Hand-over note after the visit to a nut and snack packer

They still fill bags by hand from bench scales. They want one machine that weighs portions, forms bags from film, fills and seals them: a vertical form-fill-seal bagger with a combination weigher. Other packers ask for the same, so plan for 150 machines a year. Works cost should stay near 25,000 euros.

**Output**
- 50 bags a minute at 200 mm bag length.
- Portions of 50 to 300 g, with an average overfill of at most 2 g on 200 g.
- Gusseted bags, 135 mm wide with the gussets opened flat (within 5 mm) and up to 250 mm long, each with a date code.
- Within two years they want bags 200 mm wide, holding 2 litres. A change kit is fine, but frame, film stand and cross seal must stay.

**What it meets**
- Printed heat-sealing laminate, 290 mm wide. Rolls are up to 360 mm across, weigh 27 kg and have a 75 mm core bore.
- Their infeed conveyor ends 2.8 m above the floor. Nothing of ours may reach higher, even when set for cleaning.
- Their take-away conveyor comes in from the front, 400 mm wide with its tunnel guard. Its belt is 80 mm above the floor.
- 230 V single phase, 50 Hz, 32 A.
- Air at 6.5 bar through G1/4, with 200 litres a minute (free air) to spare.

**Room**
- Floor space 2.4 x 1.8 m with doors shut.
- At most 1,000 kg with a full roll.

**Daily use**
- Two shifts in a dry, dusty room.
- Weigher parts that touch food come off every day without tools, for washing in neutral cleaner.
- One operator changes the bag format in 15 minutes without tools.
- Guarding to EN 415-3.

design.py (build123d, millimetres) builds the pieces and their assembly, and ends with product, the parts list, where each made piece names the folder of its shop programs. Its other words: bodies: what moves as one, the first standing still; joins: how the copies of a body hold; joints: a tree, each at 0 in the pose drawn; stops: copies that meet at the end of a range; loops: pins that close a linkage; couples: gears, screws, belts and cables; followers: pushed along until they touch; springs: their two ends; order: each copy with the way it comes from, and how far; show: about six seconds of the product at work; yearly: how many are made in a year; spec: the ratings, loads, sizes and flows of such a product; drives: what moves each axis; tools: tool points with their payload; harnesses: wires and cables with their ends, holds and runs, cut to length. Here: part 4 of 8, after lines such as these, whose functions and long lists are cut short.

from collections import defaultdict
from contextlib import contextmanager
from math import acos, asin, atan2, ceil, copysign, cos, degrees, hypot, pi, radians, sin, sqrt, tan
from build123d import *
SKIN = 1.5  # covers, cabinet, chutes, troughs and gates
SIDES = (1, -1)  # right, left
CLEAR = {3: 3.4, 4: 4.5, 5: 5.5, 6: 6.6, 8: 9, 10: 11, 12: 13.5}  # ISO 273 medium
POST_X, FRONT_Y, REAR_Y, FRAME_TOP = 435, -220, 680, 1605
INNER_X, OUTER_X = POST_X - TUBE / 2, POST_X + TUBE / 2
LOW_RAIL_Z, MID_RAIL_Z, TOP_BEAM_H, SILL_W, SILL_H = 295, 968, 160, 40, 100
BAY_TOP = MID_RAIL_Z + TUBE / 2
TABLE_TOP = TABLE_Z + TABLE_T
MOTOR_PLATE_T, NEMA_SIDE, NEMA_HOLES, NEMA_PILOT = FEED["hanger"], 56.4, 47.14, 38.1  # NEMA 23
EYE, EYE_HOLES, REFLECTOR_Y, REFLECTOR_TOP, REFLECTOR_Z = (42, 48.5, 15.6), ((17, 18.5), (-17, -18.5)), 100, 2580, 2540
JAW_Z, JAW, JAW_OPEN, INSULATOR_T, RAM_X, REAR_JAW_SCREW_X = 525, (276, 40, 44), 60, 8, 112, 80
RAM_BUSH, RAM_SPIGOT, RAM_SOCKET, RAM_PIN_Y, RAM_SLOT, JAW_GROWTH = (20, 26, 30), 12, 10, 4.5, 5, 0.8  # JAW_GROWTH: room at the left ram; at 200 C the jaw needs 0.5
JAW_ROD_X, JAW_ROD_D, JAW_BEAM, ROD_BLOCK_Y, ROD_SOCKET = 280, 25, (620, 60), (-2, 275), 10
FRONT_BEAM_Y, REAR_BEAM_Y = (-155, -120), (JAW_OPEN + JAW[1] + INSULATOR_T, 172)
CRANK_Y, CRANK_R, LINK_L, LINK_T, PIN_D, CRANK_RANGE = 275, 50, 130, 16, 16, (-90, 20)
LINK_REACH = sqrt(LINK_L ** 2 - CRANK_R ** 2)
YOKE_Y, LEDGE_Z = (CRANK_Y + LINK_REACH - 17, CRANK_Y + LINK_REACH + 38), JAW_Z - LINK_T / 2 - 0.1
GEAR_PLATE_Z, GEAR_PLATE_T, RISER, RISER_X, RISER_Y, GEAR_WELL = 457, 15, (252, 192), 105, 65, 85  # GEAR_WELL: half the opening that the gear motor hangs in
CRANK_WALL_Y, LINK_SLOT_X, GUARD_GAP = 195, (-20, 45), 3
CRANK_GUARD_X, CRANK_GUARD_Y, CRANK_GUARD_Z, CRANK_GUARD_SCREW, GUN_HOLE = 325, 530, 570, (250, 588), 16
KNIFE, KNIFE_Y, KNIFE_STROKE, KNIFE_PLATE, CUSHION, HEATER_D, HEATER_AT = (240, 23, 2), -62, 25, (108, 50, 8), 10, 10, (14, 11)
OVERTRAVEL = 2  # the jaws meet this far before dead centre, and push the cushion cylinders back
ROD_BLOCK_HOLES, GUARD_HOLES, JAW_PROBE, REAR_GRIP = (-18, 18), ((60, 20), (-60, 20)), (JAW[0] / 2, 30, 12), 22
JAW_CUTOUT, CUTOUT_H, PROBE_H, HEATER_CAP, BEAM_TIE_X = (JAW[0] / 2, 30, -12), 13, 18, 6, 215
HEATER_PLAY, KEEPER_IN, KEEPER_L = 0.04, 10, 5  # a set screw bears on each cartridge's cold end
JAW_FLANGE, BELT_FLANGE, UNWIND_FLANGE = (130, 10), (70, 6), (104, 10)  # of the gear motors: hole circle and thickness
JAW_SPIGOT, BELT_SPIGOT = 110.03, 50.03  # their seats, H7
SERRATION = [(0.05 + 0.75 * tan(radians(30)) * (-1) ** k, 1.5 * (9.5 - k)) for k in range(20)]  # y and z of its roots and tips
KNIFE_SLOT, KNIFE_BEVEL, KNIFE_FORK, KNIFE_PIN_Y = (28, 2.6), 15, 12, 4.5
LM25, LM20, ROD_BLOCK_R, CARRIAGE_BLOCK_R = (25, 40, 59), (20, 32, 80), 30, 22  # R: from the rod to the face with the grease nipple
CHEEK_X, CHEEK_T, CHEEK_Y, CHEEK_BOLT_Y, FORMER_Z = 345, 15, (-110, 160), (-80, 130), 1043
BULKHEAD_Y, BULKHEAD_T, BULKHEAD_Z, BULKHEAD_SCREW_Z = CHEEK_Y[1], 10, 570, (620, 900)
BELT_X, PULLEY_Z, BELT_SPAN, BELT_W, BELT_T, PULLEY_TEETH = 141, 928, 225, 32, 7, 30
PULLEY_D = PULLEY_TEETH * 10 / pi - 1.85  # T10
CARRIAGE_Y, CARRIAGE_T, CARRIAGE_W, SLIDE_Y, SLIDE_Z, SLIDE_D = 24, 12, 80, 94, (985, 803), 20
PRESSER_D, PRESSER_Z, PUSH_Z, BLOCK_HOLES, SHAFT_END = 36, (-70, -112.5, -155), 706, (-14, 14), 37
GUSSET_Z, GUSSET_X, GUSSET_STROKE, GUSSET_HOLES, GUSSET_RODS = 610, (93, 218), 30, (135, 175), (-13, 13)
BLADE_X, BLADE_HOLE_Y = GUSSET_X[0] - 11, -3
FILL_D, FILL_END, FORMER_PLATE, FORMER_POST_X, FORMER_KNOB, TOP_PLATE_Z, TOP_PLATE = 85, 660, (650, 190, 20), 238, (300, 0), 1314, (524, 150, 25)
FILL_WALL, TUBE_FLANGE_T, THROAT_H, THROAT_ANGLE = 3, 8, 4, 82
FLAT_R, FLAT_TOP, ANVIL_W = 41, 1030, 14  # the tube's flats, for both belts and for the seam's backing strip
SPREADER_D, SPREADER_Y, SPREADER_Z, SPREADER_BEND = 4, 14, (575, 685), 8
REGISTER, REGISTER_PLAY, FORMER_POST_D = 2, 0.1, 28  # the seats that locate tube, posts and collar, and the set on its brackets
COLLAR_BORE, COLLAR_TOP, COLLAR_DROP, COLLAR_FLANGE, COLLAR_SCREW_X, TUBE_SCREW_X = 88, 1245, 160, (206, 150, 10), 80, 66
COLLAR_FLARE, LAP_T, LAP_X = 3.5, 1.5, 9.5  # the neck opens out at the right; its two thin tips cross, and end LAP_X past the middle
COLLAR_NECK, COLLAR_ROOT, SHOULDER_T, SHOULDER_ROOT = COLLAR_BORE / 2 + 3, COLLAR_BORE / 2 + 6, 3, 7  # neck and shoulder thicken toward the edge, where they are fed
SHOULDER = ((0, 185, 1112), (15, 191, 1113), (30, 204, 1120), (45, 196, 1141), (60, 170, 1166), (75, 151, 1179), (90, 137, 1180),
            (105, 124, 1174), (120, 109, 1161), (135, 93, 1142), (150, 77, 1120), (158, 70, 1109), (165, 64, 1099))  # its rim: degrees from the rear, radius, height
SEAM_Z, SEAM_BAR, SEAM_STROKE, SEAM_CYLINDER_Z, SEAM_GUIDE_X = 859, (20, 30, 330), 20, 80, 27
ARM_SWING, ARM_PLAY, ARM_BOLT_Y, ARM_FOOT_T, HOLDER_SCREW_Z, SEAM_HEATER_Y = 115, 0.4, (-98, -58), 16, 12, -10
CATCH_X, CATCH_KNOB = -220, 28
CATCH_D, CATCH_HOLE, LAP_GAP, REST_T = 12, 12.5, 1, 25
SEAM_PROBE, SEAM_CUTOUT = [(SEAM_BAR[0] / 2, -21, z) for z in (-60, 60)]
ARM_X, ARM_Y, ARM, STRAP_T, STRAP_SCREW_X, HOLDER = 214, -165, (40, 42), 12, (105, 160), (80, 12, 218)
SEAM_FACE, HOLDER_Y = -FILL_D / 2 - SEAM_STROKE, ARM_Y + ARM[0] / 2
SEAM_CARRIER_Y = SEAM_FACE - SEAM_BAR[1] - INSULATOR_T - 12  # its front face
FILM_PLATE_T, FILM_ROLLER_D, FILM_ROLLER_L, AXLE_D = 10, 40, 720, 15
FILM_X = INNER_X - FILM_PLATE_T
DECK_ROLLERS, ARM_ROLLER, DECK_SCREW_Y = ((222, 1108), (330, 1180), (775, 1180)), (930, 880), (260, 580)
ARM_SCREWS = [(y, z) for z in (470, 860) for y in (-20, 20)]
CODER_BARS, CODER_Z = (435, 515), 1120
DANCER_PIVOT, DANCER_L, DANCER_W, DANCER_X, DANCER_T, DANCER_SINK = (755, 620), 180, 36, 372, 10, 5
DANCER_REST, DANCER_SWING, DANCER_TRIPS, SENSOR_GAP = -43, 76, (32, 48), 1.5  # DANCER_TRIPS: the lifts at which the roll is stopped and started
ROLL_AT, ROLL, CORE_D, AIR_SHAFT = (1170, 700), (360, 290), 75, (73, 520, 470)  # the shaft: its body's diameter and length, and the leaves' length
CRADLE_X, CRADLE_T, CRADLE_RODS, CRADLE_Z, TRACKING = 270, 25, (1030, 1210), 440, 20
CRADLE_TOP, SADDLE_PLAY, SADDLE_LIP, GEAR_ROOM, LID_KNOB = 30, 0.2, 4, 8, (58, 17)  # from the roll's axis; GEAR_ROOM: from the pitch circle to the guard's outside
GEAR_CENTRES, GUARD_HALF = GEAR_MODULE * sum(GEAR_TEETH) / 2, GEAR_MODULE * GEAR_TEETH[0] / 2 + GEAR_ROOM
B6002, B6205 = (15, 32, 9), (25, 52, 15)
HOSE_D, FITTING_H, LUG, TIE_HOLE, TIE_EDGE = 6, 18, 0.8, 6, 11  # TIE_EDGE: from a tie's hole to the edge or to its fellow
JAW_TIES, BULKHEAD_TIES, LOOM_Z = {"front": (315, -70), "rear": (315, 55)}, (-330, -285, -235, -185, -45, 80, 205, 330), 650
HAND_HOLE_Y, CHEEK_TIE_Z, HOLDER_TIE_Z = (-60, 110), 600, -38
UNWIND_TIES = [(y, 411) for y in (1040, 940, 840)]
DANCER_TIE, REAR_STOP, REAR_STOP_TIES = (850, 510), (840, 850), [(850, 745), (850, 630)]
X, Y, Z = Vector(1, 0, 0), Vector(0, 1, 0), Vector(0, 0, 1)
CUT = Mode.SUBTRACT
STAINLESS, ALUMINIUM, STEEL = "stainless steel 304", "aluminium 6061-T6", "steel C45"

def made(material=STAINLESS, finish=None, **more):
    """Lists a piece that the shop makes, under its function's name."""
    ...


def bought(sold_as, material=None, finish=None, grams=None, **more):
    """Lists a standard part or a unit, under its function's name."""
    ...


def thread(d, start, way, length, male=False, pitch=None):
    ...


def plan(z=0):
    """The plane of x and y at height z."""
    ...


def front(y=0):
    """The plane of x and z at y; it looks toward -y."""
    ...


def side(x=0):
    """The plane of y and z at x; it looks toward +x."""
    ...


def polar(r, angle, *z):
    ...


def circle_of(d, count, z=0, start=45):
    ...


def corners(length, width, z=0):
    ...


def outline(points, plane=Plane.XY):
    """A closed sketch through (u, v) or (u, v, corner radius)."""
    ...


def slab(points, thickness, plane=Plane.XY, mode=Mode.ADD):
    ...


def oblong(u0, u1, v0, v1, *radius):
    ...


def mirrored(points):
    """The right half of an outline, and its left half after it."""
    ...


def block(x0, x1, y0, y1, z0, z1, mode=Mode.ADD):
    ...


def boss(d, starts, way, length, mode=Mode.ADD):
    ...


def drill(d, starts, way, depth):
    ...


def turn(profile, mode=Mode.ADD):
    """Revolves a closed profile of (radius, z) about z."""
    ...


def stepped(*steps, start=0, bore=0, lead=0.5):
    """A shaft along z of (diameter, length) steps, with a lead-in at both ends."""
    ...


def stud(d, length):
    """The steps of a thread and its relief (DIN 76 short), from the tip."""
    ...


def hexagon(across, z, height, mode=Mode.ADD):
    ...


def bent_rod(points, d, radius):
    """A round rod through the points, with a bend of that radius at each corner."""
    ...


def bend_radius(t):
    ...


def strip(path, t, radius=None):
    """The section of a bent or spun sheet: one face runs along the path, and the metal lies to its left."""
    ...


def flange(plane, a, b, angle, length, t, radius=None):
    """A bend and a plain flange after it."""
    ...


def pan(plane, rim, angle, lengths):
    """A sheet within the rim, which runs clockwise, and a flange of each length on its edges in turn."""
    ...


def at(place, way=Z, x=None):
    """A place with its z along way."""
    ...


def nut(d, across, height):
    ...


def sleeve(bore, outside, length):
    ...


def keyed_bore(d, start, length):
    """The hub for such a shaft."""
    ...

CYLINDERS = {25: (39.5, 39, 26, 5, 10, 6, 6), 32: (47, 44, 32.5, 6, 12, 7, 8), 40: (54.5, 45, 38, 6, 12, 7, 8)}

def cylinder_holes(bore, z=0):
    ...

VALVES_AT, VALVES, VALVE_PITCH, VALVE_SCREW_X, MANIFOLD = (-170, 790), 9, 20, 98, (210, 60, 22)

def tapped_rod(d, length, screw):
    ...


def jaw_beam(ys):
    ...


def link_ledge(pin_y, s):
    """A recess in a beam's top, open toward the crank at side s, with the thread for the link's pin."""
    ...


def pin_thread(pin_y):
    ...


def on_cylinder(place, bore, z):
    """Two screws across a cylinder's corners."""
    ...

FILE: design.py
@made(ALUMINIUM, "#3c4044 paint", threads=pin_thread(CRANK_Y - LINK_REACH))
def make_rear_beam():
    near, far = REAR_BEAM_Y
    with BuildPart() as beam:
        jaw_beam(REAR_BEAM_Y)
        drill(LM25[1], [(s * JAW_ROD_X, near, 0) for s in SIDES], Y, far - near)  # bush seat LM25
        drill(CLEAR[8], [(s * REAR_JAW_SCREW_X, near, 0) for s in SIDES], Y, far - near)
        drill(15, [(s * REAR_JAW_SCREW_X, near + REAR_GRIP, 0) for s in SIDES], Y, far - near)
        drill(TIE_HOLE, [(BEAM_TIE_X, near + TIE_EDGE, JAW_BEAM[1] / 2)], -Z, JAW_BEAM[1])
        drill(6, [(s * JAW_ROD_X, (near + far) / 2, 0) for s in SIDES], Z, JAW_BEAM[1] / 2)
        link_ledge(CRANK_Y - LINK_REACH, 1)
    return beam.part


@made(ALUMINIUM, "#3c4044 paint", threads=pin_thread(CRANK_Y + LINK_REACH))
def make_jaw_yoke():
    near, far = YOKE_Y
    with BuildPart() as yoke:
        jaw_beam(YOKE_Y)
        drill(CLEAR[12], [(s * JAW_ROD_X, near, 0) for s in SIDES], Y, far - near)
        drill(JAW_ROD_D + 0.05, [(s * JAW_ROD_X, near, 0) for s in SIDES], Y, ROD_SOCKET)
        link_ledge(CRANK_Y + LINK_REACH, -1)
    return yoke.part


@made("tool steel P20", "nickel", threads=[thread(8, (s * REAR_JAW_SCREW_X, JAW[1], 0), -Y, 11) for s in SIDES])
def make_sealing_jaw():
    """Its serrated face is at y = 0 and looks toward -y; turned over, it meshes with its like.
    The rear jaw is screwed on. The front one sits on its rams by a round and a long socket, so that it is free to grow."""
    long, deep, high = JAW
    upper, lower = [(y + high / 2 - abs(z), s * high / 2) for s, (y, z) in zip(SIDES, (SERRATION[0], SERRATION[-1]))]
    with BuildPart() as jaw:
        slab([(deep, -high / 2), (deep, high / 2), upper, *SERRATION, lower], long, side(-long / 2))
        block(-long / 2, long / 2, -1, KNIFE_SLOT[0], -KNIFE_SLOT[1] / 2, KNIFE_SLOT[1] / 2, CUT)
        drill(HEATER_D, [(-long / 2, HEATER_AT[0], s * HEATER_AT[1]) for s in SIDES], X, long)
        drill(10.6, [(0, -1, 0)], Y, deep + 1)
        drill(8, [(s * REAR_JAW_SCREW_X, deep, 0) for s in SIDES], -Y, 12)
        drill(RAM_SPIGOT, [(RAM_X, deep, 0)], -Y, RAM_SOCKET)
        with BuildSketch(front(deep)), Locations((-RAM_X, 0)):
            SlotCenterToCenter(2 * JAW_GROWTH, RAM_SPIGOT)
        extrude(amount=RAM_SOCKET, mode=CUT)
        for d, way in ((CLEAR[4], -Z), (4, Z)):
            drill(d, [(s * RAM_X, deep - RAM_PIN_Y, 0) for s in SIDES], way, high / 2)  # a screw across each socket
        drill(CLEAR[4], [(0, OVERTRAVEL - JAW_OPEN - KNIFE_BACK - KNIFE_PIN_Y, -high / 2)], Z, high)  # for a punch at the knife's pin
        drill(6, [JAW_PROBE], -X, 8)
        drill(4, [JAW_CUTOUT], -X, 8)
        for s in SIDES:
            drill(4, [(long / 2 - KEEPER_IN, HEATER_AT[0], s * HEATER_AT[1])], Z * s, high)
    return jaw.part


@made("PEEK", "#a89878 plastic")
def make_jaw_insulator():
    with BuildPart() as part:
        slab(oblong(-JAW[0] / 2, JAW[0] / 2, -JAW[2] / 2, JAW[2] / 2, 2), INSULATOR_T, front(INSULATOR_T))
        drill(CLEAR[8], [(s * REAR_JAW_SCREW_X, 0, 0) for s in SIDES], Y, INSULATOR_T)
        drill(RAM_SPIGOT + 1, [(x, 0, 0) for x in (-RAM_X, 0, RAM_X)], Y, INSULATOR_T)
    return part.part


RAM_Y = FRONT_BEAM_Y[0] + CYLINDERS[40][5] + CUSHION
RAM_L = OVERTRAVEL - REAR_BEAM_Y[0] - RAM_Y


RAM_SLOT_Z = RAM_L + INSULATOR_T + RAM_PIN_Y - 0.4  # leaves the jaw 0.1 of end play


@made(threads=[thread(8, (0, 0, 0), -Z, 12, True)])
def make_jaw_ram():
    """Its shoulder pushes the jaw; the screw through the slot in its spigot only draws it back."""
    with BuildPart() as ram:
        stepped(*stud(8, 12), (RAM_BUSH[0] - 0.04, RAM_L), (RAM_SPIGOT - 0.04, INSULATOR_T + RAM_SOCKET - 0.5), start=-12, lead=0.8)
        for s in SIDES:
            block(*sorted((s * 8.5, s * 11)), -10, 10, RAM_L - 10, RAM_L - 2, CUT)  # spanner flats
        with BuildSketch(front()), Locations((0, RAM_SLOT_Z)):
            SlotCenterToCenter(2 * JAW_GROWTH, RAM_SLOT)
        extrude(amount=RAM_SPIGOT, both=True, mode=CUT)
    return ram.part


@bought("oil-filled bronze bush 20 x 26, 30 long", "sintered bronze", "bronze", 45)
def make_ram_bush():
    bore, outside, long = RAM_BUSH
    return sleeve(bore + 0.04, outside + 0.03, long)


@made(ALUMINIUM)
def make_knife_plate():
    long, high, thick = KNIFE_PLATE
    with BuildPart() as plate:
        slab(oblong(-long / 2, long / 2, -high / 2, high / 2, 6), thick)
        drill(13, [(0, 0, 0)], Z, thick)
        drill(CLEAR[6], cylinder_holes(32), Z, thick)
    return plate.part


KNIFE_STEM_Y = FRONT_BEAM_Y[0] - KNIFE_PLATE[2] + CYLINDERS[32][5]
KNIFE_BACK = KNIFE_Y - KNIFE[1]


@made(threads=[thread(8, (0, 0, 0), -Z, 12, True)])
def make_knife_stem():
    long = KNIFE_BACK - KNIFE_STEM_Y
    with BuildPart() as stem:
        stepped(*stud(8, 12), (10, long + KNIFE_FORK), start=-12, lead=0.8)
        block(-6, 6, -KNIFE[2] / 2, KNIFE[2] / 2, long, long + KNIFE_FORK, CUT)
        drill(2.98, [(0, -5, long + KNIFE_PIN_Y)], Y, 10)
    return stem.part


@bought("ISO2338 3x8")
def make_knife_pin():
    with BuildPart() as pin:
        stepped((3, 8), lead=0.3)
    return pin.part


@made("tool steel D2", "steel")
def make_knife():
    long, deep, thick = KNIFE
    edge = [(long / 2 - 5 * k, deep - 5 * (1 - k % 2)) for k in range(long // 5 + 1)]
    with BuildPart() as blade:
        slab([(-long / 2, 0), (long / 2, 0), *edge], thick, plan(-thick / 2))
        slab([(deep + 0.4, -thick / 2), (deep + 0.4, thick / 2), (deep + 0.4 - thick / tan(radians(KNIFE_BEVEL)), thick / 2)], long, side(-long / 2), CUT)
        drill(3, [(0, KNIFE_PIN_Y, -thick / 2)], Z, thick)
    return blade.part


@made()
def make_jaw_guard():
    """A lipped roof over the gap behind the front jaw."""
    with BuildPart() as guard:
        slab(strip([(0, 14), (0, 0), (50, 0)], SKIN), JAW[0], side(-JAW[0] / 2))
        drill(CLEAR[5], GUARD_HOLES, Z, SKIN)
    return guard.part


GEAR_SEAT, GEAR_PLATE_TOP = oblong(-RISER[0] / 2, RISER[0] / 2, -RISER[1] / 2, RISER[1] / 2, 10), GEAR_PLATE_Z + GEAR_PLATE_T


@made(ALUMINIUM)
def make_gear_riser():
    """A closed frame, so that no finger gets up beside the gearbox."""
    high = GEAR_PLATE_Z - TABLE_TOP
    with BuildPart() as riser:
        slab(GEAR_SEAT, high)
        slab(oblong(-GEAR_WELL, GEAR_WELL, -GEAR_WELL, GEAR_WELL, 15), high, mode=CUT)
        drill(CLEAR[10], corners(2 * RISER_X, 2 * RISER_Y), Z, high)
    return riser.part


@made("mild steel S235", "zinc steel")
def make_gear_plate():
    with BuildPart() as plate:
        slab(GEAR_SEAT, GEAR_PLATE_T)
        drill(JAW_SPIGOT, [(0, 0, 0)], Z, GEAR_PLATE_T)  # planetary square 115 mount
        drill(8, circle_of(JAW_FLANGE[0], 4), Z, GEAR_PLATE_T)
        drill(CLEAR[10], corners(2 * RISER_X, 2 * RISER_Y), Z, GEAR_PLATE_T)
    return plate.part


CRANK_T = 32


@made(STEEL, "blackened steel", threads=[thread(12, (0, s * CRANK_R, 0), -Z, 21) for s in SIDES])
def make_jaw_crank():
    with BuildPart() as crank:
        slab(mirrored([(14, -CRANK_R - 16, 10), (32, -14, 10), (32, 14, 10), (14, CRANK_R + 16, 10)]), CRANK_T, plan(-CRANK_T))
        keyed_bore(32, -CRANK_T, CRANK_T)  # keyed hub 32
        drill(12, [(0, s * CRANK_R, 0) for s in SIDES], -Z, CRANK_T)
        drill(8, [(40, 0, -CRANK_T / 2)], -X, 22)
    return crank.part


@made(STEEL, "blackened steel")
def make_jaw_link():
    with BuildPart() as link:
        with BuildSketch():
            with Locations((LINK_L / 2, 0)):
                SlotCenterToCenter(LINK_L, 34)
        extrude(amount=LINK_T)
        drill(22, [(0, 0, 0), (LINK_L, 0, 0)], Z, LINK_T)
    return link.part


@made("alloy steel 42CrMo4", "blackened steel", threads=[thread(12, (0, 0, 0), -Z, 20, True)])
def make_link_pin():
    with BuildPart() as pin:
        stepped(*stud(12, 20), (PIN_D - 0.02, LINK_T + 0.2), (26, 7), start=-20, lead=1.2)
        for s in SIDES:
            block(*sorted((s * 11, s * 14)), -13, 13, LINK_T + 2, LINK_T + 8, CUT)  # spanner flats
    return pin.part


def crank_guard_screws(y):
    return [(s * CRANK_GUARD_SCREW[0], y, CRANK_GUARD_SCREW[1]) for s in SIDES]


@made()
def make_crank_guard():
    """A hood over crank, links and yoke: it stands on the table, and its lip is screwed to the bulkhead"""
    half, near, far, roof = CRANK_GUARD_X - 2 * SKIN, BULKHEAD_Y + BULKHEAD_T + 2 * SKIN, CRANK_GUARD_Y - 2 * SKIN, plan(CRANK_GUARD_Z)
    rim = [(-half, near), (-half, far), (half, far), (half, near)]
    with BuildPart() as guard:
        pan(roof, rim, -90, [CRANK_GUARD_Z - SKIN - TABLE_TOP] * 3)
        flange(roof, (half - 0.5, near), (0.5 - half, near), 90, 24, SKIN)
        drill(CLEAR[5], crank_guard_screws(near), -Y, 2 * SKIN)
        drill(GUN_HOLE, [(s * JAW_ROD_X, ROD_BLOCK_Y[1], CRANK_GUARD_Z) for s in SIDES], Z, SKIN)  # over the grease nipples
    return guard.part


@made()
def make_crank_wall():
    """It shuts the hood's front round the rods and the rear link; its foot lies under two bolts of the gear plate"""
    half, foot, low = CRANK_GUARD_X - SKIN - GUARD_GAP, RISER[0] / 2, TABLE_TOP + GUARD_GAP
    sheet, fold = front(CRANK_WALL_Y), GEAR_PLATE_TOP + SKIN + bend_radius(SKIN)
    with BuildPart() as wall:
        slab(mirrored([(foot + GUARD_GAP, fold), (foot + GUARD_GAP, low, 3), (half, low, 3), (half, CRANK_GUARD_Z - GUARD_GAP, 3)]), SKIN, sheet)
        flange(sheet, (foot, fold), (-foot, fold), -90, 26, SKIN)
        slab(oblong(*LINK_SLOT_X, *[JAW_Z - s * (LINK_T / 2 + GUARD_GAP) for s in SIDES], 2), SKIN, sheet, CUT)
        drill(JAW_ROD_D + 2 * GUARD_GAP, [(s * JAW_ROD_X, CRANK_WALL_Y, JAW_Z) for s in SIDES], -Y, SKIN)
        drill(CLEAR[10], [(s * RISER_X, CRANK_Y - RISER_Y, GEAR_PLATE_TOP) for s in SIDES], Z, SKIN)
    return wall.part


# ---- Cheeks, pull belts and gusset tuckers

PUSH_Y = CARRIAGE_Y + CARRIAGE_T / 2
BRACKET_SCREW_Y, BRACKET_Y, BRACKET_W, BRACKET_H = (-70, 40), (-85, 70), 75, 40
BRACKET_Z = FORMER_Z + REGISTER - BRACKET_H / 2


@made(ALUMINIUM)
def make_cheek():
    """Right and left are alike; z counts from the floor."""
    face = -CHEEK_T / 2
    with BuildPart() as cheek:
        slab(oblong(*CHEEK_Y, TABLE_TOP, FORMER_Z), CHEEK_T, side(face))
        slab(oblong(*HAND_HOLE_Y, 470, 640, 25), CHEEK_T, side(face), CUT)  # hand hole and way for hoses
        drill(TIE_HOLE, [(face, HAND_HOLE_Y[1] + TIE_EDGE, CHEEK_TIE_Z)], X, CHEEK_T)
        drill(CLEAR[8], [(face, SLIDE_Y, z) for z in SLIDE_Z] + [(face, y, BRACKET_Z) for y in BRACKET_SCREW_Y], X, CHEEK_T)
        drill(CLEAR[5], [(face, PUSH_Y + y, PUSH_Z + z) for y, z, _ in cylinder_holes(25)], X, CHEEK_T)
        drill(8, [(0, y, TABLE_TOP) for y in CHEEK_BOLT_Y], Z, 24)
        drill(8, [(0, CHEEK_Y[1], z) for z in BULKHEAD_SCREW_Z], -Y, 20)
        drill(8, [(face, y, SEAM_Z) for y in ARM_BOLT_Y], X, CHEEK_T)
    return cheek.part


@made(ALUMINIUM, "#4a4d52 paint")
def make_bulkhead():
    half = CHEEK_X + CHEEK_T
    with BuildPart() as wall:
        slab(oblong(-half, half, BULKHEAD_Z, BAY_TOP, 3), BULKHEAD_T, front(BULKHEAD_T))
        for s in SIDES:
            slab(oblong(*sorted((s * 55, s * 182)), PULLEY_Z - 48, PULLEY_Z + 48, 10), BULKHEAD_T, front(BULKHEAD_T), CUT)
            drill(CLEAR[8], [(s * (half - CHEEK_T / 2), 0, z) for z in BULKHEAD_SCREW_Z] + [(s * x, 0, GUSSET_Z) for x in GUSSET_HOLES], Y, BULKHEAD_T)
            drill(5, [(VALVES_AT[0] - s * VALVE_SCREW_X, 0, VALVES_AT[1] + s * 20)], Y, BULKHEAD_T)
            drill(TIE_HOLE, [(x, 0, LOOM_Z + s * TIE_EDGE / 2) for x in BULKHEAD_TIES], Y, BULKHEAD_T)
        drill(5, [*crank_guard_screws(0), (0, 0, BAY_TOP - 16)], Y, BULKHEAD_T)
    return wall.part


@made("hardened shaft steel", "chrome")
def make_carriage_rod():
    return tapped_rod(SLIDE_D, 2 * CHEEK_X, 8)


PRESSER_X = (PRESSER_D - PULLEY_D) / 2
CARRIAGE_LOW = -BELT_SPAN - 36


@made(ALUMINIUM, "#3c4044 paint", threads=[thread(6, (CARRIAGE_W / 2, 0, PUSH_Z - PULLEY_Z), -X, 14)])
def make_carriage_plate():
    """About the drive pulley's axis, +x away from the tube; it is turned round for the left."""
    face = -CARRIAGE_T / 2
    with BuildPart() as plate:
        slab(oblong(-CARRIAGE_W / 2, CARRIAGE_W / 2, CARRIAGE_LOW, SLIDE_Z[0] - PULLEY_Z + 22, 5), CARRIAGE_T, front(-face))
        drill(BELT_SPIGOT, [(0, face, 0)], Y, CARRIAGE_T)  # planetary square 60 mount
        drill(5, [(x, face, z) for x, z, _ in circle_of(BELT_FLANGE[0], 4)], Y, CARRIAGE_T)
        drill(CLEAR[6], [(x, face, z - PULLEY_Z) for z in SLIDE_Z for x in BLOCK_HOLES], Y, CARRIAGE_T)
        drill(8, [(PRESSER_X, face, z) for z in PRESSER_Z], Y, CARRIAGE_T)
        slab(oblong(-7.1, 7.1, -BELT_SPAN - 13, -BELT_SPAN + 15, 7), CARRIAGE_T, front(-face), CUT)  # take-up
        drill(CLEAR[6], [(0, 0, CARRIAGE_LOW)], Z, 30)
        drill(6, [(CARRIAGE_W / 2, 0, PUSH_Z - PULLEY_Z)], -X, 16)
    return plate.part


@made(ALUMINIUM, "#3c4044 paint")
def make_carriage_block():
    seat, r = CARRIAGE_Y + CARRIAGE_T - SLIDE_Y, CARRIAGE_BLOCK_R
    with BuildPart() as part:
        slab([(seat, -r), (r, -r, 6), (r, r, 6), (seat, r)], CARRIAGE_W, side(-CARRIAGE_W / 2))
        drill(LM20[1], [(-CARRIAGE_W / 2, 0, 0)], X, CARRIAGE_W)  # bush seat LM20
        drill(6, [(x, seat, 0) for x in BLOCK_HOLES], Y, 16)
        drill(6, [(0, 0, 0)], Z, r)
    return part.part


PULLEY_W = BELT_W + 2


@made(ALUMINIUM)
def make_drive_pulley():
    end = SHAFT_END - CARRIAGE_Y - CARRIAGE_T  # of the gearbox's shaft
    half, r = PULLEY_W / 2, PULLEY_D / 2
    with BuildPart() as pulley:
        turn([(0, -half - 6), (16, -half - 6), (16, -half), (r, -half), (r, half), (r - 12, half), (r - 15, half - 3), (0, half - 3)])
        with BuildSketch(plan(-half)):
            with PolarLocations(r, PULLEY_TEETH):
                Polygon((-2.6, -1.8), (0.5, -3.2), (0.5, 3.2), (-2.6, 1.8), align=None)  # T10
        extrude(amount=PULLEY_W, mode=CUT)
        keyed_bore(16, -half - 6, PULLEY_W + 6)  # keyed hub 16
        drill(34, [(0, 0, end)], Z, half)
    return pulley.part


@made()
def make_pulley_washer():
    return sleeve(CLEAR[5], 24, 3)


@made(ALUMINIUM)
def make_idler_pulley():
    """Its two flanges keep the belt on."""
    half, r = PULLEY_W / 2, PULLEY_D / 2
    with BuildPart() as pulley:
        turn([(14, -half - 2), (r + 2.5, -half - 2), (r + 2.5, -half), (r, -half), (r, half), (r + 2.5, half), (r + 2.5, half + 2), (r - 12, half + 2),
              (r - 15, half - 1), (14, half - 1)])
        for s in SIDES:
            drill(B6002[1] - 0.012, [(0, 0, s * (half - 1 - B6002[2]))], Z * s, 20)  # housing seat 6002
    return pulley.part


@made(threads=[thread(6, (-7, 0, -PUSH_Y), X, 14)])
def make_idler_axle():
    half = PULLEY_W / 2 - 1
    with BuildPart() as axle:
        stepped(*stud(12, 17), (14, CARRIAGE_T - 2.5), (20, CARRIAGE_Y - half), (B6002[0], 2 * half), start=-14.5 - CARRIAGE_Y - CARRIAGE_T, lead=1.2)  # shaft seat 6002
        drill(6, [(-7, 0, -PUSH_Y)], X, 14)
        drill(8, [(0, 0, half)], -Z, 15)
    return axle.part


@bought("ISO4032 M12", finish="stainless steel")
def make_axle_nut():
    return nut(12, 18, 10.8)


@bought("film pull belt T10 x 750, 32 wide, faced with 5 mm rubber", "rubber PU", "#4a2c28 rubber", 200)
def make_pull_belt():
    with BuildPart() as belt:
        with BuildSketch(front(BELT_W / 2)):
            with Locations((0, -BELT_SPAN / 2)):
                SlotCenterToCenter(BELT_SPAN, PULLEY_D + 2 * BELT_T, 90)
                SlotCenterToCenter(BELT_SPAN, PULLEY_D, 90, mode=CUT)
        extrude(amount=BELT_W)
    return belt.part


@bought(f"acetal guide roller {PRESSER_D} x {BELT_W} on sealed bearings, with stud M8", "acetal and steel", "white plastic", 95, threads=[thread(8, (0, 0, 0), -Z, 11, True)])
def make_pressure_roller():
    with BuildPart() as roller:
        stepped((8, 11), (16, CARRIAGE_Y - BELT_W / 2), (PRESSER_D, BELT_W), start=-11)
        drill(17, [(0, 0, CARRIAGE_Y + BELT_W / 2)], -Z, 2)
        hexagon(5, CARRIAGE_Y + BELT_W / 2 - 7, 7, CUT)
    return roller.part


PUSH_ROD_L = CHEEK_X - CYLINDERS[25][1] - 50 - CYLINDERS[25][5] - BELT_X - CARRIAGE_W / 2


@made(threads=[thread(6, (0, 0, 0), -Z, 12, True), thread(6, (0, 0, PUSH_ROD_L), Z, 12, True)])
def make_push_rod():
    with BuildPart() as rod:
        stepped(*stud(6, 12), (12, PUSH_ROD_L - 26), (30, 8), (12, 18), *stud(6, 12)[::-1], start=-12, lead=0.7)
    return rod.part


GUSSET = f"twin-rod pneumatic cylinder 16 x {GUSSET_STROKE} with push-in ports for hose 6"


@bought(GUSSET, "aluminium", "aluminium", 290)
def make_gusset_cylinder_body():
    with BuildPart() as body:
        slab(oblong(-10, 10, -25, 25, 2), GUSSET_X[1] - GUSSET_X[0], side(GUSSET_X[0]))
        drill(8.1, [(GUSSET_X[0], 0, z) for z in GUSSET_RODS], X, 100)
        drill(6, [(GUSSET_X[1], 0, z) for z in GUSSET_RODS], -X, 14)
        drill(CLEAR[5], [(x, -10, 0) for x in GUSSET_HOLES], Y, 20)
        drill(9.5, [(x, -10, 0) for x in GUSSET_HOLES], Y, 5)
    return body.part


@bought(GUSSET, STAINLESS, "stainless steel", 110, threads=[thread(4, (BLADE_X, BLADE_HOLE_Y, z), X, 8) for z in GUSSET_RODS])
def make_gusset_cylinder_rods():
    with BuildPart() as rods:
        block(BLADE_X, GUSSET_X[0] - 2, -9, 9, -24, 24)
        boss(8, [(GUSSET_X[0] - 2, 0, z) for z in GUSSET_RODS], X, 102)
        drill(4, [(BLADE_X, BLADE_HOLE_Y, z) for z in GUSSET_RODS], X, 8)
    return rods.part


@made()
def make_gusset_blade():
    with BuildPart() as blade:
        slab(strip([(0, -10), (0, 7), (-32, 7)], SKIN), 40, plan(-20))
        fillet(blade.edges().filter_by(Axis.Y).group_by(Axis.X)[0], 8)
        drill(CLEAR[4], [(0, BLADE_HOLE_Y, z) for z in GUSSET_RODS], -X, SKIN)
    return blade.part


GUSSET_Y = SKIN / 2 - 7  # brings the blade to the tube's middle


@made(ALUMINIUM)
def make_gusset_bracket():
    long, holes = BULKHEAD_Y - GUSSET_Y - 10, [x - sum(GUSSET_HOLES) / 2 for x in GUSSET_HOLES]
    with BuildPart() as bracket:
        block(-30, 30, 0, long, -12.5, 12.5)
        drill(5, [(x, 0, 0) for x in holes], Y, 14)
        drill(8, [(x, long, 0) for x in holes], -Y, 20)
    return bracket.part


# ---- Forming set and seam sealer

COLLAR_Z = FORMER_Z + FORMER_PLATE[2] - REGISTER + COLLAR_FLANGE[2]


def flange_outline(grow=0):
    long, wide = [v / 2 + grow for v in COLLAR_FLANGE[:2]]
    return oblong(-long, long, -wide, wide, 60 + grow)


def bracket_outline(grow=0):
    near, far, tip = BRACKET_Y[0] - grow, BRACKET_Y[1] + grow, -BRACKET_W - grow
    return [(0, near), (0, far), (tip, far, 10), (tip, near, 10)]


@made(ALUMINIUM)
def make_former_bracket():
    """Right and left are alike, turned over."""
    with BuildPart() as bracket:
        slab(bracket_outline(), BRACKET_H, plan(-BRACKET_H / 2))
        drill(8, [(0, y, 0) for y in BRACKET_SCREW_Y], -X, 20)
        drill(8, [(FORMER_KNOB[0] - CHEEK_X, FORMER_KNOB[1], -BRACKET_H / 2)], Z, BRACKET_H)
    return bracket.part


@made(ALUMINIUM)
def make_former_base():
    """Collar and posts stand in seats on its top; the two under it drop over the brackets."""
    long, wide, thick = FORMER_PLATE
    with BuildPart() as plate:
        slab(oblong(-long / 2, long / 2, -wide / 2, wide / 2, 12), thick)
        drill(COLLAR_BORE + 12, [(0, 0, 0)], Z, thick)
        slab(flange_outline(REGISTER_PLAY), REGISTER, plan(thick - REGISTER), CUT)
        drill(FORMER_POST_D + REGISTER_PLAY, [(s * FORMER_POST_X, 0, thick) for s in SIDES], -Z, REGISTER)
        for s in SIDES:
            slab([(s * (CHEEK_X + x), *rest) for x, *rest in bracket_outline(REGISTER_PLAY)], REGISTER, mode=CUT)
        drill(CLEAR[10], [(s * FORMER_POST_X, 0, 0) for s in SIDES], Z, thick)
        drill(18, [(s * FORMER_POST_X, 0, 0) for s in SIDES], Z, 10)
        drill(CLEAR[8], [(s * FORMER_KNOB[0], FORMER_KNOB[1], 0) for s in SIDES], Z, thick)
        drill(8, [(s * COLLAR_SCREW_X, 0, 0) for s in SIDES], Z, thick)
    return plate.part


@made()
def make_former_post():
    return tapped_rod(FORMER_POST_D, TOP_PLATE_Z - FORMER_Z - FORMER_PLATE[2] + 2 * REGISTER, 10)


def throat_r(z):
    """The cone in the top plate, which leads into the fill tube."""
    return FILL_D / 2 - FILL_WALL + (z - THROAT_H) * tan(radians(THROAT_ANGLE / 2))


@made(ALUMINIUM)
def make_former_top():
    long, wide, thick = TOP_PLATE
    with BuildPart() as plate:
        slab(mirrored([(90, -wide / 2, 40), (long / 2, -30, 15), (long / 2, 30, 15), (90, wide / 2, 40)]), thick)
        turn([(0, 0), (throat_r(THROAT_H), 0), (throat_r(THROAT_H), THROAT_H), (throat_r(thick), thick), (0, thick)], CUT)
        drill(CLEAR[10], [(s * FORMER_POST_X, 0, 0) for s in SIDES], Z, thick)
        drill(18, [(s * FORMER_POST_X, 0, 10) for s in SIDES], Z, thick)
        drill(FILL_D + REGISTER_PLAY, [(0, 0, 0)], Z, REGISTER)
        drill(FORMER_POST_D + REGISTER_PLAY, [(s * FORMER_POST_X, 0, 0) for s in SIDES], Z, REGISTER)
        drill(8, [(s * TUBE_SCREW_X, 0, 0) for s in SIDES], Z, 18)
    return plate.part

@made()
def make_fill_tube():
    """It ends well over a diameter above the jaws, so that the film is free to be tucked and laid flat."""
    with BuildPart() as tube:
        stepped((FILL_D, TOP_PLATE_Z + REGISTER - FILL_END), bore=FILL_D - 2 * FILL_WALL, lead=0)
        with PolarLocations(FLAT_R, 3, 180, 270):
            block(0, FILL_WALL, -FILL_D / 2, FILL_D / 2, 0, FLAT_TOP - FILL_END, CUT)
    return tube.part


@bought(f"self-adhesive silicone backing strip with PTFE face, {ANVIL_W} x 1.5, 260 C", "silicone", "#8a5a3c rubber", 10)
def make_seam_anvil():
    with BuildPart() as anvil:
        block(-ANVIL_W / 2, ANVIL_W / 2, -FILL_D / 2, -FLAT_R, 0, FLAT_TOP - FILL_END)
    return anvil.part


SPREADER_X = sqrt((FILL_D / 2 - FILL_WALL - SPREADER_D / 2) ** 2 - SPREADER_Y ** 2)
SPREADER_PATH = [(0, s * SPREADER_Y, z - FILL_END) for s in SIDES for z in SPREADER_Z[::s]]


@made()
def make_bag_spreader():
    """A wire hairpin in the tube's mouth: its legs hold the sleeve's corners out, and a gusset blade tucks between them"""
    with BuildPart() as spreader:
        bent_rod(SPREADER_PATH, SPREADER_D, SPREADER_BEND)
    return spreader.part


@made()
def make_tube_flange():
    with BuildPart() as part:
        slab(oblong(-TUBE_SCREW_X - 14, TUBE_SCREW_X + 14, -55, 55, 30), TUBE_FLANGE_T)
        drill(FILL_D + 0.2, [(0, 0, 0)], Z, TUBE_FLANGE_T)
        drill(CLEAR[8], [(s * TUBE_SCREW_X, 0, 0) for s in SIDES], Z, TUBE_FLANGE_T)
    return part.part


def collar_edge(angle):
    """The height of the neck's edge, at an angle from the rear."""
    return COLLAR_TOP - COLLAR_DROP * (angle / 180) ** 2 - COLLAR_Z


def collar_flare(angle):
    return COLLAR_FLARE * (1 + sin(radians(angle))) * (angle < -90)


def collar_sections(shape):
    """Sections round the collar; shape gives one from the height of the neck's edge, and the radius and height of the shoulder's rim."""
    sections = []
    for angle, r, z in [(-angle, r, z) for angle, r, z in SHOULDER[:0:-1]] + list(SHOULDER):
        out, flare = Vector(polar(1, 90 + angle)), collar_flare(angle)
        sections.append(outline(shape(collar_edge(angle), r - flare, z - COLLAR_Z), Plane(out * flare, out, out.cross(Z))))
    return sections


def collar_bore():
    """Round, but for the front right quarter, which opens out so that the film's right edge lies over its left."""
    r, wide = COLLAR_BORE / 2, COLLAR_BORE / 2 + COLLAR_FLARE
    inner, outer = (-LAP_X, -sqrt(r ** 2 - LAP_X ** 2)), (-LAP_X, -sqrt(wide ** 2 - (LAP_X - COLLAR_FLARE) ** 2))
    with BuildSketch() as bore:
        with BuildLine():
            ThreePointArc((r, 0), (0, r), inner)
            Line(inner, outer)
            ThreePointArc(outer, (-COLLAR_FLARE, -wide), (r, 0))
        make_face()
    return bore.sketch


def collar_tip(s):
    """The thin end of the right (s = 1) or left wing; the left one passes inside the right."""
    flare, high = COLLAR_FLARE * (s > 0), collar_edge(SHOULDER[-1][0])
    r = COLLAR_BORE / 2 + flare
    with BuildPart(mode=Mode.PRIVATE) as tip:
        boss(2 * (r + LAP_T), [(-flare, 0, 0)], Z, high)
        drill(2 * r + 0.1, [(-flare, 0, 0)], Z, high)
        slab([(s * 13, 0), (s * 13, high - 1), (-s * LAP_X, 5, 3), (-s * LAP_X, 0)], 2 * r, front(), Mode.INTERSECT)
    return tip.part


@made()
def make_forming_collar():
    """The film climbs the shoulder from behind, turns over its edge and goes down inside the neck."""
    neck, wall = COLLAR_NECK, SHOULDER_T
    sections = collar_sections(lambda edge, r, z: [(neck - 6, -2), (neck, -2), (COLLAR_ROOT, edge - SHOULDER_ROOT, 1.5), (r, z - wall), (r, z), (neck, edge), (neck - 6, edge)])
    with BuildPart() as collar:
        loft(sections)
        block(-60, 60, -60, 60, -5, 0, CUT)
        extrude(collar_bore(), 200, both=True, mode=CUT)
        for s in SIDES:
            add(collar_tip(s))
    return collar.part


@made()
def make_collar_flange():
    thick = COLLAR_FLANGE[2]
    with BuildPart() as part:
        slab(flange_outline(), thick)
        extrude(collar_bore(), thick, dir=Z, mode=CUT)
        drill(CLEAR[8], [(s * COLLAR_SCREW_X, 0, 0) for s in SIDES], Z, thick)
    return part.part


def cheek_angle(s, tip, near, far, high):
    """A bar from the corners of its tip to the right (s = 1) or left cheek, with a foot along that cheek's inner face."""
    outer, inner, heel = s * CHEEK_X, s * (CHEEK_X - ARM_FOOT_T), ARM_BOLT_Y[1] + 15
    slab([*tip, (outer, near, 3), (outer, heel, 2), (inner, heel, 2), (inner, far, 12)], high, plan(ARM[1] / 2 - high))
    drill(CLEAR[8], [(inner, y, 0) for y in ARM_BOLT_Y], X * s, ARM_FOOT_T)


@made(ALUMINIUM, "#2c2e32 paint")
def make_sealer_bracket():
    half = ARM[0] / 2
    with BuildPart() as bracket:
        cheek_angle(1, [(ARM_X - half, ARM_Y + s * half, half - 1) for s in SIDES], ARM_Y - half, HOLDER_Y, ARM[1] - ARM_PLAY)
        drill(16, [(ARM_X, ARM_Y, -ARM[1] / 2)], Z, ARM[1])
    return bracket.part


@made(ALUMINIUM, "#2c2e32 paint")
def make_sealer_rest():
    """The arm's free end stops against it and is pinned to its lug, so that both cheeks take the seam bar's push."""
    left, right, near = CATCH_X - ARM[0] / 2, CATCH_X + ARM[0] / 2, HOLDER_Y - ARM[0]
    with BuildPart() as rest:
        cheek_angle(-1, [(right, HOLDER_Y + REST_T, 3), (right, near, 5), (left, near, 5), (left, HOLDER_Y + 2, 10)], HOLDER_Y + 2, HOLDER_Y + REST_T, ARM[1])
        block(-CHEEK_X, right, near, HOLDER_Y, -LAP_GAP, ARM[1], CUT)
        drill(CATCH_HOLE, [(CATCH_X, ARM_Y, 0)], -Z, ARM[1])
    return rest.part


@made(ALUMINIUM, "#2c2e32 paint")
def make_sealer_arm():
    (wide, high), root = ARM, ARM_X - 32
    tip, lap = CATCH_X - wide / 2, CATCH_X + wide / 2 + 10
    with BuildPart() as arm:
        slab([(root, -high / 2), (root, high / 2), (tip, high / 2, 3), (tip, 0), (lap, 0, 9), (lap, -high / 2)], wide, front(wide / 2))
        drill(CATCH_HOLE, [(CATCH_X, 0, 0)], Z, high)
        drill(22, [(s * SEAM_GUIDE_X, -wide / 2, 0) for s in SIDES], Y, wide)
        drill(CLEAR[8], [(x, 0, -high / 2) for x in STRAP_SCREW_X], Z, high)
        drill(6, [(0, wide / 2, s * HOLDER_SCREW_Z) for s in SIDES], -Y, 16)
    return arm.part


def hinge_strap(screw):
    half = ARM[0] / 2
    with BuildPart() as strap:
        slab([(86 - ARM_X, -half, 3), (half, -half, half - 1), (half, half, half - 1), (86 - ARM_X, half, 3)], STRAP_T)
        drill(16, [(0, 0, 0)], Z, STRAP_T)
        drill(screw, [(x - ARM_X, 0, 0) for x in STRAP_SCREW_X], Z, STRAP_T)
    return strap.part


@made()
def make_upper_strap():
    return hinge_strap(CLEAR[8])


@made()
def make_lower_strap():
    return hinge_strap(8)


@made()
def make_sealer_pin():
    with BuildPart() as pin:
        stepped((26, 5), (16.03, STRAP_T - 1), (15.95, ARM[1] + STRAP_T + 4), start=-5, lead=1.2)
    return pin.part


@bought(f"stainless detent pin {CATCH_D} x 50 with knurled knob", STAINLESS, "stainless steel", 110)
def make_sealer_catch():
    with BuildPart() as pin:
        stepped((CATCH_D, 50), (18, 8), (CATCH_KNOB, 12), start=-50, lead=1.5)
        drill(3, circle_of(CATCH_KNOB + 1, 12, 8), Z, 12)
    return pin.part


def seam_cylinder_place(s):
    return at((0, 0, s * SEAM_CYLINDER_Z), Y, Z)


@made(ALUMINIUM, "#3c4044 paint")
def make_sealer_holder():
    wide, thick, high = HOLDER
    with BuildPart() as holder:
        slab(oblong(-wide / 2, wide / 2, -high / 2, high / 2, 5), thick, front(thick))
        drill(17, [(s * SEAM_GUIDE_X, 0, 0) for s in SIDES] + [(0, 0, s * SEAM_CYLINDER_Z) for s in SIDES], Y, thick)
        drill(CLEAR[6], [(0, 0, s * HOLDER_SCREW_Z) for s in SIDES] + [p for s in SIDES for p in on_cylinder(seam_cylinder_place(s), 32, 0)], Y, thick)
        drill(TIE_HOLE, [(TIE_EDGE - wide / 2, 0, HOLDER_TIE_Z)], Y, thick)
    return holder.part


SEAM_SCREW_Z, SEAM_LUG_X, SEAM_TIE_Z = (-140, 140), 45, (48, 110)
CARRIER_THREADS = [(10, (s * SEAM_GUIDE_X, 0, 0)) for s in SIDES] + [(8, (0, 0, s * SEAM_CYLINDER_Z)) for s in SIDES]


@made(threads=[thread(d, spot, Y, 12) for d, spot in CARRIER_THREADS])
def make_seam_carrier():
    """The leads are tied to the lug at its side, away from the hot bar."""
    half, low, top = SEAM_BAR[2] / 2, SEAM_TIE_Z[0] - TIE_EDGE, SEAM_TIE_Z[1] + TIE_EDGE
    cross = mirrored([(12, -half, 3), (12, -16, 6), (40, -16, 6), (40, 16, 6), (12, 16, 6), (12, half, 3)])
    with BuildPart() as carrier:
        slab([*cross[:5], (12, low, 6), (SEAM_LUG_X, low, 6), (SEAM_LUG_X, top, 6), (12, top, 6), *cross[5:]], 12, front(12))
        drill(TIE_HOLE, [(SEAM_LUG_X - TIE_EDGE, 0, z) for z in SEAM_TIE_Z], Y, 12)
        for d, spot in CARRIER_THREADS:
            drill(d, [spot], Y, 12)
        drill(CLEAR[5], [(0, 0, z) for z in SEAM_SCREW_Z], Y, 12)
    return carrier.part


@made("PEEK", "#a89878 plastic")
def make_seam_insulator():
    wide, _, long = SEAM_BAR
    with BuildPart() as part:
        slab(oblong(-wide / 2, wide / 2, -long / 2, long / 2, 2), INSULATOR_T, front(INSULATOR_T))
        drill(CLEAR[5], [(0, 0, z) for z in SEAM_SCREW_Z], Y, INSULATOR_T)
    return part.part


@made("brass C360", "brass")
def make_seam_bar():
    """Its face, 10 wide, is at y = 0."""
    wide, deep, long = SEAM_BAR
    with BuildPart() as bar:
        slab(mirrored([(wide / 2, -deep), (wide / 2, -5), (5, 0)]), long, plan(-long / 2))
        drill(HEATER_D, [(0, SEAM_HEATER_Y, -long / 2)], Z, long)
        drill(4, [(0, SEAM_HEATER_Y, long / 2 - KEEPER_IN)], -X, wide)
        drill(5, [(0, -deep, z) for z in SEAM_SCREW_Z], Y, 11)
        drill(6, [SEAM_PROBE], -X, 8)
        drill(4, [SEAM_CUTOUT], -X, 8)
    return bar.part


SEAM_STUD_L = SEAM_CARRIER_Y - HOLDER_Y - CYLINDERS[32][5]


@made(threads=[thread(8, (0, 0, 0), -Z, 11, True), thread(8, (0, 0, SEAM_STUD_L), Z, 11, True)])
def make_seam_stud():
    with BuildPart() as part:
        stepped(*stud(8, 11), (14, SEAM_STUD_L), *stud(8, 11)[::-1], start=-11, lead=0.8)
    return part.part


@made(threads=[thread(10, (0, 0, 0), -Z, 11, True)])
def make_seam_guide():
    with BuildPart() as rod:
        stepped(*stud(10, 11), (15.98, SEAM_CARRIER_Y - ARM_Y + ARM[0] / 2 + 26), (24, 6), start=-11, lead=1)
    return rod.part


# ---- Film carriage

def film_plate(shape):
    slab(shape, FILM_PLATE_T, side(-FILM_PLATE_T / 2))


def through_plate(d, spots, thickness=FILM_PLATE_T):
    drill(d, [(-thickness / 2, y, z) for y, z in spots], X, thickness)


def dancer_spot(r, angle, aside=0):
    """A place at r along the dancer's arm when it is lifted by angle."""
    heading = DANCER_REST + angle
    return tuple(Vector(DANCER_PIVOT) + Vector(polar(r, heading)) + Vector(polar(aside, heading + 90)))[:2]


DANCER_ROLLER, SENSOR_REACH = dancer_spot(DANCER_L, 0), INNER_X - DANCER_X - DANCER_T - SENSOR_GAP
DANCER_STOPS = [dancer_spot(80, 0, -DANCER_W / 2 - 6.5), dancer_spot(80, DANCER_SWING, DANCER_W / 2 + 6.5)]
DANCER_SENSORS = [dancer_spot(140, angle) for angle in DANCER_TRIPS]
TRACKING_AT = (sum(CRADLE_RODS) / 2, CRADLE_Z)


@made(ALUMINIUM)
def make_roller_plate():
    with BuildPart() as plate:
        film_plate([(195, 945, 8), (630, 945, 8), (630, 1040, 10), (805, 1150, 15), (805, 1210, 15), (300, 1210, 15), (195, 1135, 15)])
        through_plate(CLEAR[8], [*DECK_ROLLERS, *[(y, CODER_Z) for y in CODER_BARS], *[(y, MID_RAIL_Z) for y in DECK_SCREW_Y]])
    return plate.part


@made(ALUMINIUM)
def make_unwind_arm():
    with BuildPart() as arm:
        film_plate([(645, 400, 8), (1250, 400, 15), (1250, 480, 15), (970, 490, 30), (960, 915, 20), (645, 915, 8)])
        through_plate(CLEAR[6], [(REAR_Y + y, z) for y, z in ARM_SCREWS])
        through_plate(CLEAR[8], [ARM_ROLLER])
        through_plate(CLEAR[10], [(y, CRADLE_Z) for y in CRADLE_RODS])
        through_plate(26, [DANCER_PIVOT])
        through_plate(TIE_HOLE, UNWIND_TIES + [(y + s * TIE_EDGE / 2, z) for y, z in (DANCER_TIE, *REAR_STOP_TIES) for s in SIDES])
        through_plate(20, [REAR_STOP])
        through_plate(8, DANCER_STOPS)
        through_plate(12, DANCER_SENSORS)  # sensor M12
        through_plate(NEMA_PILOT + 0.2, [TRACKING_AT])
        through_plate(4, [(TRACKING_AT[0] + y, TRACKING_AT[1] + z) for y, z, _ in corners(NEMA_HOLES, NEMA_HOLES)])
    return arm.part


GUIDE_ROLLER = f"balanced aluminium web guide roller {FILM_ROLLER_D} x {FILM_ROLLER_L} with sealed ball bearings 6002, on a dead shaft {AXLE_D} to length, tapped M8"


@bought(GUIDE_ROLLER, "aluminium", "aluminium", 1100)
def make_film_roller():
    with BuildPart() as tube:
        stepped((FILM_ROLLER_D, FILM_ROLLER_L), start=-FILM_ROLLER_L / 2, bore=AXLE_D + 0.1)
        for s in SIDES:
            drill(B6002[1], [(0, 0, s * FILM_ROLLER_L / 2)], Z * -s, 1)
    return tube.part


def roller_axle(half):
    collar = [(AXLE_D, half - FILM_ROLLER_L / 2 - 1), (20, 1.9)]
    with BuildPart() as axle:
        stepped(*collar, (AXLE_D, FILM_ROLLER_L - 1.8), *collar[::-1], start=-half)
        for s in SIDES:
            drill(8, [(0, 0, s * half)], Z * -s, 18)
    return axle.part


def axle_threads(half):
    return [thread(8, (0, 0, s * half), Z * -s, 18) for s in SIDES]


@bought(GUIDE_ROLLER, STAINLESS, "stainless steel", 1100, threads=axle_threads(FILM_X))
def make_roller_axle():
    return roller_axle(FILM_X)


@bought(GUIDE_ROLLER, STAINLESS, "stainless steel", 1060, threads=axle_threads(DANCER_X))
def make_dancer_axle():
    return roller_axle(DANCER_X)


@made()
def make_dancer_shaft():
    with BuildPart() as shaft:
        stepped((20, 2 * INNER_X), start=-INNER_X, lead=1)
    return shaft.part


@made()
def make_dancer_arm():
    with BuildPart() as arm:
        with BuildSketch():
            with Locations((DANCER_L / 2, 0)):
                SlotCenterToCenter(DANCER_L, DANCER_W)
        extrude(amount=DANCER_T)
        drill(20.1, [(0, 0, 0)], Z, DANCER_T)
        drill(CLEAR[8], [(DANCER_L, 0, 0)], Z, DANCER_T)
        drill(15, [(DANCER_L, 0, DANCER_T)], -Z, DANCER_SINK)
    return arm.part


@bought("inductive proximity switch M12 x 1, 4 mm, PNP 24 V, with lock nut", "brass", "nickel", 35, threads=[thread(12, (0, 0, 0), -Z, FILM_PLATE_T, True, 1)])
def make_proximity_switch():
    with BuildPart() as switch:
        stepped((12, 50), start=-SENSOR_REACH)
        hexagon(17, 0, 4)
    return switch.part


STOP_STATION = "enclosed emergency stop 42, twist release, 2 NC 24 V, IP67, with base thread M20 x 1.5 and lead"


@bought(STOP_STATION, "PC", "#f0c030 plastic", 110, threads=[thread(20, (0, 0, 0), -Z, FILM_PLATE_T, True, 1.5)])
def make_rear_stop_case():
    with BuildPart() as case:
        turn([(0, -FILM_PLATE_T), (10, -FILM_PLATE_T), (10, 0), (34, 0), (34, 45, 6), (0, 45)])
    return case.part


@bought(STOP_STATION, "PA6", "#ee4048 plastic", 30)
def make_rear_stop_head():
    with BuildPart() as head:
        turn([(0, 45), (12, 45), (12, 55), (21, 57), (21, 69, 4), (0, 74)])
    return head.part


@made(ALUMINIUM)
def make_coder_bar():
    return tapped_rod(20, 2 * FILM_X, 8)


CODER_X, MARK_X, MARK_Y, MARK_H, MARK_T = -30, 130, -14, 45, 16
CODER_SPAN = CODER_BARS[1] - CODER_BARS[0]


@bought("hot-ribbon date coder with platen, 230 V 120 W, for two bars 20", "aluminium", "dark grey paint", 2600, threads=[thread(8, (0, -CODER_SPAN / 2, -22), Z, 12)])
def make_date_coder():
    film = DECK_ROLLERS[1][1] + FILM_ROLLER_D / 2 - CODER_Z
    with BuildPart() as coder:
        slab(oblong(-60, 60, -22, film - 6, 6), 110, side(-55))
        slab([(-50, 30), (-290, 30), (-290, film + 12), (40, film + 12), (40, film + 3), (-215, film + 3), (-215, 50), (-50, 50)], 36, front(18))  # the bow and its platen
        drill(20.1, [(-55, s * CODER_SPAN / 2, 0) for s in SIDES], X, 110)
        drill(8, [(0, -CODER_SPAN / 2, 0)], -Z, 22)
    return coder.part


@made(ALUMINIUM)
def make_mark_holder():
    with BuildPart() as holder:
        slab([(-22, -22, 4), (22, -22, 4), (MARK_Y + 30, 72, 4), (MARK_Y - 30, 72, 4), (MARK_Y - 30, 18, 4)], MARK_T, side(-MARK_T / 2))
        through_plate(20.1, [(0, 0)], MARK_T)
        through_plate(4, [(MARK_Y + v, MARK_H - u) for u, v in EYE_HOLES], MARK_T)
        drill(8, [(0, 0, 0)], -Z, 22)
    return holder.part


@made("hardened shaft steel", "chrome")
def make_cradle_rod():
    return tapped_rod(25, 2 * FILM_X, 10)


PINION_AT = (ROLL_AT[0], ROLL_AT[1] - GEAR_CENTRES)
MOTOR_SEAT_X, MOTOR_SEAT_Z, MOTOR_SEAT_HOLE, TIE_AT = 324, PINION_AT[1] - 70, 25, (TRACKING_AT[0] - 40, CRADLE_Z + 32)


def cradle_cheek():
    """The film shaft's bearing drops into its saddle, whose lip at +x holds the outer ring sideways."""
    (y, z), (near, far), r = ROLL_AT, (CRADLE_RODS[0] - 30, CRADLE_RODS[1] + 30), B6205[1] / 2 + 0.05
    with BuildPart() as cheek:
        slab([(near, CRADLE_Z - 30, 15), (far, CRADLE_Z - 30, 15), (y + GUARD_HALF, z + CRADLE_TOP, 3), (y - GUARD_HALF, z + CRADLE_TOP, 3), (near, CRADLE_Z + 30, 15)],
             CRADLE_T, side(-CRADLE_T / 2))
        for half, deep in ((r, (CRADLE_T + B6205[2]) / 2 + SADDLE_PLAY), (r - SADDLE_LIP, CRADLE_T)):
            with Locations((-CRADLE_T / 2, y, z + 0.05)):
                drill(2 * half, [(0, 0, 0)], X, deep)
                block(0, deep, -half, half, 0, CRADLE_TOP, CUT)
        through_plate(32, [(rod, CRADLE_Z) for rod in CRADLE_RODS], CRADLE_T)
        through_plate(CLEAR[10], [TIE_AT], CRADLE_T)
    return cheek.part


@made(ALUMINIUM, threads=[thread(8, (CRADLE_T / 2, *TRACKING_AT), -X, CRADLE_T)])
def make_cradle_cheek():
    """The right one, which carries the drive."""
    y, z = ROLL_AT
    with BuildPart() as cheek:
        add(cradle_cheek())
        through_plate(8, [TRACKING_AT, (y + LID_KNOB[0], z + LID_KNOB[1]), *[(y + s * MOTOR_SEAT_HOLE, MOTOR_SEAT_Z) for s in SIDES]], CRADLE_T)
    return cheek.part


@made(ALUMINIUM)
def make_left_cradle_cheek():
    with BuildPart() as cheek:
        mirror(cradle_cheek(), Plane.YZ)
    return cheek.part
